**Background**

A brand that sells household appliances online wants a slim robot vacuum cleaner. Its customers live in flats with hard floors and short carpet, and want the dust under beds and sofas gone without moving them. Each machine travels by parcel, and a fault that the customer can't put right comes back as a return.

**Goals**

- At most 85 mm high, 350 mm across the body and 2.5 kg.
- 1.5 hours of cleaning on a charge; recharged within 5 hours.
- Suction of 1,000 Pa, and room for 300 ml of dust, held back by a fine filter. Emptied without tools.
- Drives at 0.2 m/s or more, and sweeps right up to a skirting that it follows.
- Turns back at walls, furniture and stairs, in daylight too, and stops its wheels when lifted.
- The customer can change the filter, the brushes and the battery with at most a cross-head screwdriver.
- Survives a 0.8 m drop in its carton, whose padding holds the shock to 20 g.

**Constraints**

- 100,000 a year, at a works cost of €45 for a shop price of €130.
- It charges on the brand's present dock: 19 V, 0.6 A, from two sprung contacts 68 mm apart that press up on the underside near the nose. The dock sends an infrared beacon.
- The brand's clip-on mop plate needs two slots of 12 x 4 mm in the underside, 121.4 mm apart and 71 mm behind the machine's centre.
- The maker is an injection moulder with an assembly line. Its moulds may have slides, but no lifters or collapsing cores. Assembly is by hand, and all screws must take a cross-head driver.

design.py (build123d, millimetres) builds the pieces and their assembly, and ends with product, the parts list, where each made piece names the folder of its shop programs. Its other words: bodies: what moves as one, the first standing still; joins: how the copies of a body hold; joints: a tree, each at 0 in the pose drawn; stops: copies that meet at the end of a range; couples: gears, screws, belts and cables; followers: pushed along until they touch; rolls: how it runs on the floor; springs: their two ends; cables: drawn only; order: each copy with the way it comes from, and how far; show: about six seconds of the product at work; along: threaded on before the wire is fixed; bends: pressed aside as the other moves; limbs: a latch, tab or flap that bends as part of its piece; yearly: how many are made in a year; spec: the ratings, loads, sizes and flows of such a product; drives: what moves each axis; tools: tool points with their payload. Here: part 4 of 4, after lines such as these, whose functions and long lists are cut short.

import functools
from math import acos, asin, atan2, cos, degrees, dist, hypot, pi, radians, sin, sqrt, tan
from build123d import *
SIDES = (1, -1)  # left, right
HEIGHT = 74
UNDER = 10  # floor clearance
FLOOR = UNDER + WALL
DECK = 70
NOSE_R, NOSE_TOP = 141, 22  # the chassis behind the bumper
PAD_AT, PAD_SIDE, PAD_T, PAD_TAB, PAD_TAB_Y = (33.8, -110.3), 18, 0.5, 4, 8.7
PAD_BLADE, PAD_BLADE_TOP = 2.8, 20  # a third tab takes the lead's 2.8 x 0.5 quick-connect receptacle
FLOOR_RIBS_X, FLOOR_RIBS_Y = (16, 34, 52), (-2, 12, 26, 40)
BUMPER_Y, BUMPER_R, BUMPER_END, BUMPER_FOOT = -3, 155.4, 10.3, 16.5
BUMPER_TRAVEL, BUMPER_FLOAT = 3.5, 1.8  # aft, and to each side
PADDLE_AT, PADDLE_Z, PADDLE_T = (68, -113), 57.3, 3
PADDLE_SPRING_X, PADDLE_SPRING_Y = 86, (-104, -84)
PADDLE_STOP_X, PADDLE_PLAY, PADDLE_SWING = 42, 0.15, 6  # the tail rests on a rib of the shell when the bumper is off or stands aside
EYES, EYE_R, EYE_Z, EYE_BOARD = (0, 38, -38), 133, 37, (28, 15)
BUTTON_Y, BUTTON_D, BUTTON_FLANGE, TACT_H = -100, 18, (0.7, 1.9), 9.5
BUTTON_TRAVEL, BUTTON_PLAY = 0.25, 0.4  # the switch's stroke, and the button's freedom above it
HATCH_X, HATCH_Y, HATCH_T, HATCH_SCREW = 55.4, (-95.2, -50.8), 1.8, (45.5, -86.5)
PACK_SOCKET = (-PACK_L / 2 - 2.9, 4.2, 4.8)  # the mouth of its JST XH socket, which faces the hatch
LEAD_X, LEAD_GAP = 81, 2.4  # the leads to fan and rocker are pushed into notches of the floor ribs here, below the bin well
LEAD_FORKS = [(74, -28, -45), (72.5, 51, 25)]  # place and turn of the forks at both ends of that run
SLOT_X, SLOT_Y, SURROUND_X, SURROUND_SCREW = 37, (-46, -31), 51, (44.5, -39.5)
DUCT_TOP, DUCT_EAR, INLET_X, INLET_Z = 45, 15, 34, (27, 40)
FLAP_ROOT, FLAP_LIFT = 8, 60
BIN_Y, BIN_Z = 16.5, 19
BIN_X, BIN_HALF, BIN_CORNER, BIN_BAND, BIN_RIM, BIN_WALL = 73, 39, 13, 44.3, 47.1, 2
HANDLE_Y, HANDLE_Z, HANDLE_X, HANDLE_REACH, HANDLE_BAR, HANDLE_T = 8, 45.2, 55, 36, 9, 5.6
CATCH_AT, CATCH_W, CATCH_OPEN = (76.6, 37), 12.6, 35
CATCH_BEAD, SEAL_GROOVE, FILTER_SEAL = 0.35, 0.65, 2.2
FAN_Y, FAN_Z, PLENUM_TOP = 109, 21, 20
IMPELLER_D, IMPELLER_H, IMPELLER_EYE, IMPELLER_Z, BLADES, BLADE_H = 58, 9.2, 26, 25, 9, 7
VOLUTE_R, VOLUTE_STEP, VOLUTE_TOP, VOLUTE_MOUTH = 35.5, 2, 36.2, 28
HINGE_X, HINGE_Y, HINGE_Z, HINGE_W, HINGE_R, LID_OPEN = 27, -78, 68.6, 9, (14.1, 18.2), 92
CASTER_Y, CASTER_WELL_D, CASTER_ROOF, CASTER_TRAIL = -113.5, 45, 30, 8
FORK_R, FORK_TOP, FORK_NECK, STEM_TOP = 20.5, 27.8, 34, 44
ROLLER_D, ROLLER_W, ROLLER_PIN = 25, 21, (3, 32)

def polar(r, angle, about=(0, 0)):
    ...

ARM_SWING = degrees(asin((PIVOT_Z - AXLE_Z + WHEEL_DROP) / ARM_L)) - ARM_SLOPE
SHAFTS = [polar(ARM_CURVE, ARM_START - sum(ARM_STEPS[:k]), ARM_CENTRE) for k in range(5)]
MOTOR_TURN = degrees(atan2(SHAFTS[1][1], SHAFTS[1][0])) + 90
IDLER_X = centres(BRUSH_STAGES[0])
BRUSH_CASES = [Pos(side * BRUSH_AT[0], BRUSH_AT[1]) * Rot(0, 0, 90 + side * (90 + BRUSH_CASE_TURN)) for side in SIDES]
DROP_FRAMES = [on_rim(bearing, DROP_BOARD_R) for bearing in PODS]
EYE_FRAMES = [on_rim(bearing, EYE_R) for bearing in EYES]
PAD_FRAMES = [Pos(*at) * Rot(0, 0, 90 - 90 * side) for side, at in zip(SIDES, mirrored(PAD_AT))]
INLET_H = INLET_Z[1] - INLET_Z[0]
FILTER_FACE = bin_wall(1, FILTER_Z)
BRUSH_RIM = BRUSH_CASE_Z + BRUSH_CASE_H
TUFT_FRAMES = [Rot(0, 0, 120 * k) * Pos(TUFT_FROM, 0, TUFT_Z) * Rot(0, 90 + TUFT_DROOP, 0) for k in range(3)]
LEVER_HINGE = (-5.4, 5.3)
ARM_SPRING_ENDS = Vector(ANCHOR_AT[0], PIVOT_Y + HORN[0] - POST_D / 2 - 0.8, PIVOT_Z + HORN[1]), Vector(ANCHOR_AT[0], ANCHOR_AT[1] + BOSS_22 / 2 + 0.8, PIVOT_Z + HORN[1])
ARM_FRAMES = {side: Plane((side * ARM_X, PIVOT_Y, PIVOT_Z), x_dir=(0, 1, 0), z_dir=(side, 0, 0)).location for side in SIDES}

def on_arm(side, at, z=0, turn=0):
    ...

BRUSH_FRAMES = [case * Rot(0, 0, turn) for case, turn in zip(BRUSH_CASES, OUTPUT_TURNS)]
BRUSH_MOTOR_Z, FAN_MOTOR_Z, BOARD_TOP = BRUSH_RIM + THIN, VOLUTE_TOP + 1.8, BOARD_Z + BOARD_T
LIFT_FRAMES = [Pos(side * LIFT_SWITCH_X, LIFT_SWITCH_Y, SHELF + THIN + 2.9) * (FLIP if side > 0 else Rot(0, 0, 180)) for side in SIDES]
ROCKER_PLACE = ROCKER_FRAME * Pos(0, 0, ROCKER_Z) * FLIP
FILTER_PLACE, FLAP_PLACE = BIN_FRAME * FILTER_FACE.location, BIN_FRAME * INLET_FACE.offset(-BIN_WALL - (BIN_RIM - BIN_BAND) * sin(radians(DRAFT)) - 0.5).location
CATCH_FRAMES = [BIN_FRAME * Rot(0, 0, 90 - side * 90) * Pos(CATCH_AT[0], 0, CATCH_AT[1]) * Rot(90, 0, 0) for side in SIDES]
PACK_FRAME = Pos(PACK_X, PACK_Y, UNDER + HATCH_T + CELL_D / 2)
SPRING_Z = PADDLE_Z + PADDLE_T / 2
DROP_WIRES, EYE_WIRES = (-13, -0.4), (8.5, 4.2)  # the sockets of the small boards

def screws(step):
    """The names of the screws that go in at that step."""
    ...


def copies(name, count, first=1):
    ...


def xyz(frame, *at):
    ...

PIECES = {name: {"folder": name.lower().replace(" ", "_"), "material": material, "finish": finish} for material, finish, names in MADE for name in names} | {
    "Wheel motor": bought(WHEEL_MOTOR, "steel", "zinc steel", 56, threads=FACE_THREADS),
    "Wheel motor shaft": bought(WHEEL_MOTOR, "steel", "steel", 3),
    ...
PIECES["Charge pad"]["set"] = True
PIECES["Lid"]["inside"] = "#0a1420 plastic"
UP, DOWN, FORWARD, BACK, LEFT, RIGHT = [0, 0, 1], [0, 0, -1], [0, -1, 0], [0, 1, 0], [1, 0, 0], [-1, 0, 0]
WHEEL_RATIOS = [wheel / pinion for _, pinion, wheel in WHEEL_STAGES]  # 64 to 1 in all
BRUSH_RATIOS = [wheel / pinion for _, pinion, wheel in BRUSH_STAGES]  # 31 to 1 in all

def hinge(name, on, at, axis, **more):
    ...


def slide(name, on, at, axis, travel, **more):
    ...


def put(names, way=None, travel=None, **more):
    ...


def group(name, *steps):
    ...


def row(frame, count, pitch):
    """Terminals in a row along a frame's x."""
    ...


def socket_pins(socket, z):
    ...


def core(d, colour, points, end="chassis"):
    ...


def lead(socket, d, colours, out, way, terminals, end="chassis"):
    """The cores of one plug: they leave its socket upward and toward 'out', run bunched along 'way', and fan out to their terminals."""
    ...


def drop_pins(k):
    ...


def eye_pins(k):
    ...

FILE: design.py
BODIES = {
    "chassis": ["Chassis-1"],
    "lid": ["Lid-1", *copies("Hinge arm", 2), *copies("Hinge pin", 2), "Lid magnet-2"],
    "bumper": ["Bumper-1", "Bumper strip-1", "Bumper window-1", "Rubbing strip-1", *screws("strip")],
    "caster": ["Caster fork-1", "Caster pin-1", "Caster stem-1", "Caster clip-1"], "caster roller": ["Caster roller-1"],
    "fan": ["Fan motor shaft-1", "Impeller-1", "Impeller shroud-1"],
    "bin": ["Bin-1", *copies("Catch pin", 2), "Inlet flap-1"], "bin cover": ["Bin cover-1", "Bin seal-1", *copies("Handle pin", 2)], "bin handle": ["Bin handle-1"],
    "filter": ["Filter frame-1", "Filter seal-1", "Filter pleats-1", "Filter mesh-1"],
    "main switch": ["Main switch rocker-1"], "start button": ["Start button-1", "Start switch plunger-1"],
}
BIN_OUT, ARM_DROP = {"lid": LID_OPEN, "bin": 70}, round(ARM_SWING, 2)

JOINTS = [
    hinge("lid", "chassis", (0, HINGE_Y, HINGE_Z), LEFT, range=[0, LID_OPEN], holds_by="hand"),  # two magnets hold it shut, and open it leans past centre
    slide("bumper", "chassis", (0, BUMPER_Y - BUMPER_R, 40), BACK, BUMPER_TRAVEL),  # it also floats to each side, so that a glancing knock trips one paddle first
    hinge("caster", "chassis", (0, CASTER_Y, FORK_NECK), UP),
    hinge("caster roller", "caster", (0, CASTER_Y + CASTER_TRAIL, ROLLER_D / 2), LEFT),
    hinge("fan", "chassis", (0, FAN_Y, IMPELLER_Z), UP),
    slide("bin", "chassis", (0, BIN_Y, BIN_Z), UP, 70, comes_out=True, after={"lid": LID_OPEN}, holds_by="hand"),
    slide("bin cover", "bin", (0, BIN_Y, BIN_Z + BIN_RIM), UP, 20, range=[-CATCH_BEAD, 20], comes_out=True, after=BIN_OUT | {"left catch": CATCH_OPEN, "right catch": CATCH_OPEN}, holds_by="hand"),
    hinge("bin handle", "bin cover", (0, BIN_Y + HANDLE_Y, BIN_Z + HANDLE_Z), RIGHT, range=[0, 90], after={"lid": LID_OPEN}, holds_by="hand"),
    slide("filter", "bin", xyz(FILTER_PLACE, 0, 0, 0), list(FILTER_FACE.z_dir), 15, comes_out=True, after=BIN_OUT, holds_by=["Filter seal-1", "Bin-1"]),
    hinge("main switch", "chassis", xyz(ROCKER_PLACE, 0, 0, 1), list(Plane(ROCKER_PLACE).y_dir), range=[-20, 0], holds_by=["Main switch rocker-1", "Main switch-1"]),
    slide("start button", "chassis", (0, BUTTON_Y, DECK), DOWN, BUTTON_TRAVEL, range=[-BUTTON_PLAY, BUTTON_TRAVEL],
          holds_by=["Start switch plunger-1", "Start switch-1"]),  # the button rests on the plunger, and rises through its play without it
]
STOPS = [
    {"joint": "lid", "at": 0, "between": ["Lid-1", "Top shell-1"]}, {"joint": "lid", "at": LID_OPEN, "between": ["Hinge arm-1", "Trim ring-1"]},
    {"joint": "bumper", "at": 0, "between": ["Bumper strip-1", "Chassis-1"]}, {"joint": "bumper", "at": BUMPER_TRAVEL, "between": ["Bumper-1", "Chassis-1"]},
    {"joint": "bin", "at": 0, "between": ["Bin-1", "Top shell-1"]}, {"joint": "bin handle", "at": 0, "between": ["Bin handle-1", "Bin cover-1"]},
    {"joint": "start button", "at": -BUTTON_PLAY, "between": ["Start button-1", "Trim ring-1"]}, {"joint": "start button", "at": BUTTON_TRAVEL, "between": ["Start switch plunger-1", "Start switch-1"]},
]
JOINS = [
    ["Blank plate-1", "Top shell-1", "snap"], ["Lid magnet-1", "Top shell-1", "glue"], ["Lid magnet-2", "Lid-1", "glue"],
    ["Bumper window-1", "Bumper-1", "glue"], ["Rubbing strip-1", "Bumper-1", "glue"], ["Battery cushion-1", "Chassis-1", "glue"],
    ["Main switch-1", "Chassis-1", "snap"], ["Inlet gasket-1", "Inlet duct-1", "glue"], ["Start switch-1", "Main board-1", "solder"],
    ["Caster pin-1", "Caster fork-1", "snap"], ["Caster stem-1", "Caster fork-1", "press"], ["Caster clip-1", "Caster stem-1", "snap"],
    ["Impeller shroud-1", "Impeller-1", "weld"],  # ultrasonic, as the lid's hinge arms
    ["Impeller-1", "Fan motor shaft-1", "press"], ["Fan gasket-1", "Fan housing-1", "glue"], ["Filter gasket-1", "Fan housing-1", "glue"],
    ["Bin seal-1", "Bin cover-1", "glue"], ["Inlet flap-1", "Bin-1", "glue"], ["Filter seal-1", "Filter frame-1", "glue"], ["Filter pleats-1", "Filter frame-1", "glue"], ["Filter mesh-1", "Filter frame-1", "glue"],
    *[[window, "Chassis-1", "glue"] for window in copies("Drop sensor window", 6)], *[[grommet, "Fan housing-1", "snap"] for grommet in copies("Fan grommet", 3)],
]
# 10 W at 15,000 rpm on a full pack. At 10.8 V the 58 mm impeller's rim runs at 41 m/s, which gives about 1,000 Pa.
DRIVES = [{"joint": "fan", "by": ["Fan motor-1", "Fan motor shaft-1"], "rated": 0.005, "peak": 0.012, "speed": 90000}]
COUPLES, FOLLOWERS, SPRINGS, BENDS, WHEEL_STEPS, BRUSH_STEPS = [], [], [], [], [], []

# Rails. Pack, 10.8 V, 3 A at most: socket "battery", 3 A fuse, out and back by "rocker", then the motor rail. 3.3 V, 0.1 A: converter fed by the motor rail or the dock.
# Dock, 19 V, 0.6 A: charge pads, socket "dock", LT3652 charger (0.77 A, 12.55 V, the pack's thermistor, a timer), fuse, pack. The rocker cuts every drive; at a second press of the start switch the controller stops them all.
# Wheel motors: one DRV8870 each, which holds a stall to 0.65 A, or 0.45 N m at the wheel; with 3.3 V and two Hall lines for the encoder, socket "wheel".
# Brush motors, 0.5 A stalled: one low-side MOSFET each, socket "brush", the right one with its poles crossed. Fan, 1 A: high-side MOSFET, speed and tacho lines, socket "fan".
# Controller inputs: lift switches by "lift", drop sensors by "drop", proximity boards by "eye"; light gates and start switch stand on the board.
# The infrared diodes, 36 mA each, are pulsed through the blue cores by two MOSFETs, and a reading is lit minus dark: a dazzled drop sensor reads "no floor".
# A stalled push can rear the body on its arms, so a lift switch first cuts the drive, and counts only if it then stays closed.
DROP_CORES, EYE_CORES = "red yellow blue black", "red white green blue black"
LEAD_Z = FLOOR + 1.5


def floor_run(side):
    """Under the wheel motor, through the forks and the ribs' notches, and out behind the bin well."""
    front, back = LEAD_FORKS
    run = [(66, -35), polar(-3, 90 + front[2], front[:2]), polar(3, 90 + front[2], front[:2]), (LEAD_X - 1, -17), (LEAD_X, -8), *[(LEAD_X, y) for y in FLOOR_RIBS_Y[:-1]], (LEAD_X + 0.4, FLOOR_RIBS_Y[-1] - 3),
           (LEAD_X - 0.7, FLOOR_RIBS_Y[-1] + 2), (76, 46), polar(-2, 90 + back[2], back[:2]), polar(3, 90 + back[2], back[:2])]
    return [(side * x, y, LEAD_Z) for x, y in run]


CABLES = [
    *lead("battery", 1.2, "white black red", BACK, [(-46, -48, 63.3), (-46, -44, 59), (-46, -44.5, 52.5), (-46, -49.5, 47), (-46, -57.5, 46), (-46, -63, 41), (-46.3, -63.5, 31), (-46.5, -63.5, 21), (-46.5, -65.3, 16.4), (-46.5, -69.5, 14.5),
                                                    (-46.5, -73.7, 16.4), (-46.7, -75.5, 21), (-46.9, -75.5, 29), (-45.4, -75.5, 33.3), (-41.5, -75.5, 35), (-37.7, -75.5, 33.3), (-36.2, -75.5, 29), (-36.2, -75.5, 20.5),
                                                    (-36.2, -74, 16.3), (-36.2, -70.5, 14.6), (-36.2, -67, 16.3), (-36, -65.5, 20.5)],
          row(PACK_FRAME * Pos(*PACK_SOCKET) * Rot(0, 0, -90), 3, 2.5)),  # 100 mm of it lie in the bay, so that the pack comes right out to be unplugged
    *lead("rocker", 1.2, "red orange", BACK, [(-36.6, -50, 64), (-38, -44, 61), (-41, -40, 53), (-47, -39.5, 42), (-50.5, -40, 28), (-53.5, -40, 18), (-59, -38, LEAD_Z + 0.5), *floor_run(-1),
                                              (-70.5, 60, 16), (-73, 65, 24), (-79, 66, 36), (-88, 64.5, 43), (-97, 62.3, 44), xyz(ROCKER_PLACE, 3.5, 0, -26)], row(ROCKER_PLACE * Pos(3.5, 0, -20), 2, 7)),
    *lead("fan", 0.9, "yellow blue black red", BACK, [(42.8, -48, 63.5), (44, -43, 57), (48, -41, 42), (50.5, -41, 28), (53.5, -40, 18), (59, -38, LEAD_Z + 0.5), *floor_run(1),
                                                      (69.5, 60, 15.5), (68, 67, 21), (66, 72, 33), (60, 76, 46), (46, 79, 53), (22, 81, 57), (7, 82, 59), (1, 86, 59)], row(Pos(0, FAN_Y - 17, 59), 4, 2)),
    *lead("front eye", 0.8, EYE_CORES, FORWARD, [(1, -119, 62), (5, -124, 55), (8, -127.5, 47), xyz(EYE_FRAMES[0], *EYE_WIRES, EYE_Z + 5.5)], eye_pins(0)),
    *lead("front drop", 0.8, DROP_CORES, FORWARD, [(13, -119, 62), (16, -123, 53), (20, -129, 42), (18.5, -137, 33.5), xyz(DROP_FRAMES[0], -DROP_WIRES[0], DROP_WIRES[1], NOSE_TOP + 6)], drop_pins(0)),
]
for k, (side, hand) in enumerate(zip(SIDES, ("left", "right")), 1):
    out, inward, arm, wheel, brush, paddle = [side, 0, 0], [-side, 0, 0], f"{hand} arm", f"{hand} wheel", f"{hand} brush", f"{hand} paddle"
    case, lid, cover, lever = f"{hand.title()} arm case-1", f"{hand.title()} arm lid-1", f"{hand.title()} wheel cover-1", f"{hand.title()} paddle-1"
    pins, tufts = copies("Gear pin", 3, 3 * k - 2), copies("Bristle tuft", 3, 3 * k - 2)
    motor, shaft, hub, axle, brush_motor, brush_shaft = (f"{name}-{k}" for name in ("Wheel motor", "Wheel motor shaft", "Wheel hub", "Wheel axle", "Brush motor", "Brush motor shaft"))
    train = [f"{name}-{k}" for name in ("Motor pinion", "First gear", "Second gear", "Third gear", "Axle gear")]
    shafts = [f"{hand} wheel rotor", f"{hand} first gear", f"{hand} second gear", f"{hand} third gear", wheel]
    sweep, sweeps = [f"Motor pinion-{k + 2}", f"Brush idler-{k}", f"Brush gear-{k}"], [f"{hand} brush rotor", f"{hand} brush idler", brush]
    BODIES |= {
        arm: [case, lid, motor, *pins, f"Inner axle bush-{k}", f"Outer axle bush-{k}", *screws(arm), *screws(f"{hand} wheel motor")],
        shafts[0]: [shaft, train[0]], **{name: [gear] for name, gear in zip(shafts[1:4], train[1:4])}, wheel: [hub, f"Tyre-{k}", axle, train[4], f"Felt washer-{k}", f"Axle clip-{k}"],
        sweeps[0]: [brush_shaft, sweep[0]], sweeps[1]: [sweep[1]], brush: [f"Brush hub-{k}", f"Brush shaft-{k}", sweep[2], *tufts],
        paddle: [lever], f"{hand} lift lever": [f"Lift switch lever-{k}"], f"{hand} catch": [f"Bin catch-{k}"]}
    JOINTS += [
        hinge(arm, "chassis", xyz(ARM_FRAMES[side], 0, 0, 0), RIGHT, range=[0, ARM_DROP], lifted=True),
        *[hinge(name, arm, xyz(on_arm(side, at), 0, 0, 0), LEFT) for name, at in zip(shafts, SHAFTS)],
        *[hinge(name, "chassis", xyz(BRUSH_CASES[k - 1], x, 0, BRUSH_RIM - 5), [0, 0, -side]) for name, x in zip(sweeps, (0, IDLER_X, 0))],
        hinge(paddle, "chassis", (side * PADDLE_AT[0], PADDLE_AT[1], PADDLE_Z), [0, 0, side], range=[0, PADDLE_SWING]),
        hinge(f"{hand} lift lever", "chassis", xyz(LIFT_FRAMES[k - 1], *LEVER_HINGE, 0), [0, 0, side], range=[0, 10.5]),
        hinge(f"{hand} catch", "bin", xyz(CATCH_FRAMES[k - 1], 0, 0, 0), [0, side, 0], range=[0, CATCH_OPEN], after=BIN_OUT | {"bin cover": -CATCH_BEAD}, holds_by=[f"Bin catch-{k}", "Bin cover-1"])]
    STOPS += [{"joint": arm, "at": 0, "between": [case, cover]}, {"joint": arm, "at": ARM_DROP, "between": [case, "Chassis-1"]},
              {"joint": f"{hand} catch", "at": CATCH_OPEN, "between": [f"Bin catch-{k}", "Bin-1"]}]
    for names, gears, ratios in ((shafts, train, WHEEL_RATIOS), (sweeps, sweep, BRUSH_RATIOS)):
        COUPLES += [{"follows": names[n], "drive": names[n + 1], "ratio": -ratios[n], "between": gears[n:n + 2]} for n in reversed(range(len(ratios)))]
    DRIVES += [{"joint": wheel, "by": [motor, shaft], "rated": 0.14, "peak": 0.45, "speed": 500}, {"joint": brush, "by": [brush_motor, brush_shaft], "rated": 0.03, "peak": 0.1, "speed": 850}]
    FOLLOWERS += [{"joint": paddle, "between": [lever, "Bumper-1"], "toward": -1}, {"joint": f"{hand} lift lever", "between": [f"Lift switch lever-{k}", case], "toward": -1}]
    SPRINGS += [
        {"copy": f"Arm spring-{k}", "from": [arm, [side * ARM_SPRING_ENDS[0].X, *list(ARM_SPRING_ENDS[0])[1:]]], "to": ["chassis", [side * ARM_SPRING_ENDS[1].X, *list(ARM_SPRING_ENDS[1])[1:]]]},
        {"copy": f"Paddle spring-{k}", "from": [paddle, [side * PADDLE_SPRING_X, PADDLE_SPRING_Y[0], SPRING_Z]], "to": ["chassis", [side * PADDLE_SPRING_X, PADDLE_SPRING_Y[1], SPRING_Z]]}]
    BENDS += [[tufts[0 + (2 if side > 0 else 1)], part] for part in (case, lid)]
    JOINS += [
        *[[pin, case, "press"] for pin in pins], [f"Inner axle bush-{k}", case, "press"], [f"Outer axle bush-{k}", lid, "press"], [train[0], shaft, "press"], [train[4], axle, "press"],
        [axle, hub, "press"], [f"Tyre-{k}", hub, "overmould"], [f"Axle clip-{k}", axle, "snap"], [sweep[0], brush_shaft, "press"], [f"Idler pin-{k}", f"Brush case-{k}", "press"], [f"Brush bush-{k}", f"Brush case-{k}", "press"],
        [f"Brush shaft-{k}", sweep[2], "press"], [f"Brush hub-{k}", f"Brush shaft-{k}", "snap"],
        *[[tuft, f"Brush hub-{k}", "press"] for tuft in tufts],  # each is folded round a wire anchor that bites into its hole
        [f"Hinge arm-{k}", "Lid-1", "weld"], [f"Hinge pin-{k}", f"Hinge arm-{k}", "press"], [f"Handle pin-{k}", "Bin cover-1", "press"], [f"Catch pin-{k}", "Bin-1", "press"],
        [f"Charge pad-{k}", "Chassis-1", "stake"],  # its two tabs are folded over inside
        [f"Light gate-{k}", "Main board-1", "solder"]]
    WHEEL_STEPS += [
        group(f"{hand} gear arm", put(case), put(f"Inner axle bush-{k}", out, 20), put([motor, shaft], inward, 35), put(screws(f"{hand} wheel motor"), out, 20), put(train[0], out, 15), put(pins, out, 20),
              group(wheel, put(hub), put(f"Tyre-{k}", out, 20), put(axle, inward, 40), put(f"Felt washer-{k}", out, 25)),  # the tyre is moulded in place on its hub
              put(f"@{wheel}", inward, 40),
              put(f"Axle clip-{k}", FORWARD, 6), *[put(train[n], out, 20) for n in (1, 2, 4, 3)],
              group(f"{hand} arm lid", put(lid), put(f"Outer axle bush-{k}", inward, 10)), put(f"@{hand} arm lid", out, 10), put(screws(arm), out, 10)),
        put(f"@{hand} gear arm", UP, 60), put(cover, UP, 40), put([f"Lift switch-{k}", f"Lift switch lever-{k}"], UP, 12)]
    BRUSH_STEPS += [
        group(f"{hand} brush drive", put(f"Brush case-{k}"), put(f"Brush bush-{k}", UP, 20), put(f"Idler pin-{k}", UP, 20),
              group(f"{hand} brush output", put(sweep[2]), put(f"Brush shaft-{k}", UP, 25)), put(f"@{hand} brush output", UP, 30), put(sweep[1], UP, 15),
              group(f"{hand} brush motor", put(f"Brush case lid-{k}"), put([brush_motor, brush_shaft], UP, 12), put(screws(f"{hand} brush motor"), DOWN, 12), put(sweep[0], DOWN, 10)),
              put(f"@{hand} brush motor", UP, 12)),
        put(f"@{hand} brush drive", UP, 50)]
    pin, mouth = (socket_pins("dock", z)[side > 0] for z in (0, 5))
    eye, drop, blade = xyz(EYE_FRAMES[k], *EYE_WIRES, EYE_Z + 5.5), xyz(DROP_FRAMES[k], -DROP_WIRES[0], DROP_WIRES[1], NOSE_TOP + 7), xyz(PAD_FRAMES[k - 1], PAD_TAB_Y, 0, PAD_BLADE_TOP)
    CABLES += [  # the sensors' leads leave behind the shell's tower and drop there, below and behind the paddles
        *lead(f"{hand} wheel", 1, "orange yellow white blue black red", out, [(side * 66, -68.8, 64), (side * 70.5, -67.5, 60), (side * 71, -65, 52), (side * 68, -61, 43), (side * 60, -52, 38), (side * 55.5, -47.5, 33), (side * 56, -44.6, 27.6), (side * 61, -43.6, 25.3)],
              row(on_arm(side, (0, 0), 0, MOTOR_TURN) * Pos(0, side * 9.8, -38), 6, 2), arm),
        *lead(f"{hand} lift", 0.8, "black green", out, [(side * 69, -78, 63), (side * 76, -60, 62), (side * 82, -42, 62), (side * 90, -28, 63.5), (side * 92.4, -20.5, 63.5), (side * 92.4, -16.8, 60.8)],
              [xyz(LIFT_FRAMES[k - 1], x, -5, 0) for x in (-5.08, 0)]),
        *lead(f"{hand} brush", 0.9, "black red", out, [(side * 69, -87, 63.5), (side * 76, -77, 62), (side * 88, -71, 61)], [xyz(BRUSH_CASES[k - 1], 0, y, BRUSH_MOTOR_Z + 22.5) for y in (-11, 11)]),
        *lead(f"{hand} drop", 0.8, DROP_CORES, BACK, [(side * 51, -93.5, 65.3), (side * 58, -92.5, 65.3), (side * 65, -92.5, 64), (side * 71, -93, 57), (side * 78, -91, 50), (side * 95, -91.5, 48), (side * 112, -83, 49), (side * 122, -70, 49),
                                                     (side * 129.5, -59, 47.5), ((side * 131 + drop[0]) / 2, (drop[1] - 56) / 2, 39), drop], drop_pins(k)),
        *lead(f"{hand} eye", 0.8, EYE_CORES, BACK, [(side * 47.5, -100.3, 65), (side * 53, -97.4, 64.3), (side * 60, -96.8, 62), (side * 66, -96.8, 58), (side * 70, -98.5, 53), ((2 * eye[0] + side * 74) / 3, (eye[1] - 100) / 2, 49), eye], eye_pins(k)),
        core(1.2, "black" if side > 0 else "red", [pin, mouth, mouth + Vector(0, -1.5, 4), (pin.X, -117, 63.5), (pin.X, -120.5, 56), (side * 7 - 8, -120, 49.5), (side * 27, -119, 44), (side * 39, -114, 36),
                                                   (*blade[:2], PAD_BLADE_TOP + 6), blade])]

ORDER = [
    put("Chassis-1"), put(copies("Charge pad", 2), DOWN, 15), put(["Main switch-1", "Main switch rocker-1"], DOWN, 30), put(copies("Drop sensor window", 6), DOWN, 8),
    put("Battery cushion-1", DOWN, 45),
    group("inlet", put("Inlet surround-1"), put("Inlet lip-1", UP, 16)), put("@inlet", DOWN, 12),
    group("duct", put("Inlet duct-1"), put("Inlet gasket-1", BACK, 6)), put("@duct", UP, 45), put(screws("duct"), UP, 45),
    group("caster", put("Caster fork-1"), put("Caster stem-1", DOWN, 45), group("roller", put("Caster roller-1"), put("Caster pin-1", LEFT, 32)), put("@roller", DOWN, 25)),
    put("@caster", DOWN, 45), put("Caster clip-1", RIGHT, 8),
    put(copies("Drop sensor board", 3), UP, 35), put(screws("drop sensors"), UP, 35),
    *BRUSH_STEPS, put(screws("brush cases"), UP, 35), put(copies("Proximity board", 3), UP, 20), put(screws("proximity boards"), UP, 20),
    *WHEEL_STEPS, put(screws("lift switches"), UP, 20), put(screws("wheel covers"), UP, 35), put(screws("wheel covers, below"), DOWN, 40),
    put(copies("Arm spring", 2), UP, 12), put(copies("Washer", 2), UP, 5), put(screws("anchors"), UP, 10),
    group("blower", put("Fan lid-1"), put(["Fan motor-1", "Fan motor shaft-1"], UP, 15), put(screws("fan motor"), DOWN, 15),
          group("impeller", put("Impeller-1"), put("Impeller shroud-1", DOWN, 5)), put("@impeller", DOWN, 15),
          put("Fan housing-1", DOWN, 50), put(screws("fan lid"), UP, 30), put("Fan gasket-1", DOWN, 5), put("Filter gasket-1", FORWARD, 6), put(copies("Fan grommet", 3), UP, 8)),
    put("@blower", UP, 50), put(copies("Fan washer", 3), UP, 50), put(screws("fan"), UP, 50),
    group("board", put("Main board-1"), put(copies("Light gate", 2), UP, 5), put(["Start switch-1", "Start switch plunger-1"], UP, 5)), put("@board", UP, 20), put(screws("main board"), UP, 20),
    group("bin", put("Bin-1"), put("Inlet flap-1", path=[[0, 3, 0], [0, 0, 50]]),
          group("filter", put("Filter frame-1"), put("Filter seal-1", -FILTER_FACE.z_dir, 14), put("Filter pleats-1", -FILTER_FACE.z_dir, 14), put("Filter mesh-1", -FILTER_FACE.z_dir, 5)), put("@filter", FILTER_FACE.z_dir, 15),
          group("bin cover", put("Bin cover-1"), put("Bin handle-1", UP, 12), put("Handle pin-1", LEFT, 35), put("Handle pin-2", RIGHT, 35), put("Bin seal-1", DOWN, 12)), put("@bin cover", UP, 12),
          *[put(f"Bin catch-{k}", path=[[0, 0, 0.5], [side * 10, 0, 0]]) for k, side in enumerate(SIDES, 1)], put(copies("Catch pin", 2), BACK, 50)),
    group("top", put("Top shell-1"), put("Blank plate-1", BACK, 8), put("Lid magnet-1", DOWN, 8), put(["Left paddle-1", "Right paddle-1"], DOWN, 50), put(copies("Washer", 2, 3), DOWN, 45),
          put(screws("paddles"), DOWN, 50), put(copies("Paddle spring", 2), DOWN, 45), put("@bin", UP, 60),
          group("lid", put("Lid-1"), put(copies("Hinge arm", 2), DOWN, 8), put("Hinge pin-1", LEFT, 16), put("Hinge pin-2", RIGHT, 16), put("Lid magnet-2", DOWN, 6)), put("@lid", UP, 25),
          put("Start button-1", UP, 15), put("Trim ring-1", UP, 12), put(screws("ring"), DOWN, 60)),
    put("@top", UP, 60), put(screws("shell") + screws("well"), DOWN, 55),
    group("bumper", put("Bumper-1"), put("Bumper window-1", FORWARD, 160), put("Rubbing strip-1", FORWARD, 160)), put("@bumper", FORWARD, 170),
    put("Bumper strip-1", DOWN, 25), put(screws("strip"), DOWN, 25),
    put("Battery pack-1", DOWN, 50), put("Battery hatch-1", path=[[0, -1.9, -0.9], [0, 0, -20]], turn={"at": [0, HATCH_Y[1], UNDER], "axis": LEFT, "angle": 20}), put(screws("hatch"), DOWN, 25),
    *[step for k in (1, 2) for step in (
        group(f"side brush {k}", put(f"Brush hub-{k}"), *[put(f"Bristle tuft-{3 * k - 2 + n}", Plane(BRUSH_FRAMES[k - 1] * tuft).z_dir, 10) for n, tuft in enumerate(TUFT_FRAMES)]),
        put(f"@side brush {k}", DOWN, 16))],
]

product = {
    "name": "Slim robot vacuum cleaner",
    "yearly": 100000,
    "pieces": PIECES,
    "bodies": BODIES,
    "joins": JOINS,
    "joints": JOINTS,
    "stops": STOPS,
    "couples": COUPLES,
    "followers": FOLLOWERS,
    "springs": SPRINGS,
    "bends": BENDS,
    "limbs": [{"name": "inlet flap", "of": "Inlet flap-1", "box": [[-INLET_X - 3, -INLET_H, -1], [INLET_X + 3, FLAP_ROOT, 1]],
               "at": xyz(FLAP_PLACE, 0, FLAP_ROOT, 0), "axis": LEFT, "range": [0, FLAP_LIFT]}],
    "drives": DRIVES,
    "rolls": {"along": FORWARD, "wheels": [["left wheel", "Tyre-1"], ["right wheel", "Tyre-2"], ["caster roller", "Caster roller-1"]]},
    "tools": [{"on": "Bin-1", "at": [0, BIN_Y, BIN_Z + BIN_WALL], "payload_kg": 0.1}],  # 300 ml of dust
    "cables": CABLES,
    "order": ORDER,
    "show": [
        {"move": {"left arm": ARM_DROP, "right arm": ARM_DROP}, "seconds": 0.4},
        {"move": {"left arm": 0, "right arm": 0}, "seconds": 0.4},
        {"move": {"roll": 300, "left brush": 1080, "right brush": 1080, "fan": 7200, "inlet flap": FLAP_LIFT}, "seconds": 1.6, "steady": True},
        {"move": {"bumper": BUMPER_TRAVEL}, "seconds": 0.2},
        {"move": {"bumper": 0, "roll": 200, "caster": 180, "left brush": 1440, "right brush": 1440, "fan": 9000}, "seconds": 0.8, "steady": True},
        {"move": {"inlet flap": 0, "lid": LID_OPEN}, "seconds": 0.8},
        {"move": {"bin handle": 90}, "seconds": 0.4},
        {"move": {"bin": 70}, "seconds": 0.7},
        {"move": {"bin": 0}, "seconds": 0.5},
        {"move": {"bin handle": 0}, "seconds": 0.3},
        {"move": {"lid": 0}, "seconds": 0.5},
    ],
    "spec": {"size": [312, 312, HEIGHT], "grams": 2000, "volts": 10.8, "watts": 16, "run_hours": 1.5,
             "flows": [{"of": "air", "bar": 0.01, "in": [0, sum(SLOT_Y) / 2, FLOOR], "out": [30, FAN_Y + VOLUTE_MOUTH, VOLUTE_TOP - 6], "open": {"inlet flap": FLAP_LIFT}}]},
}
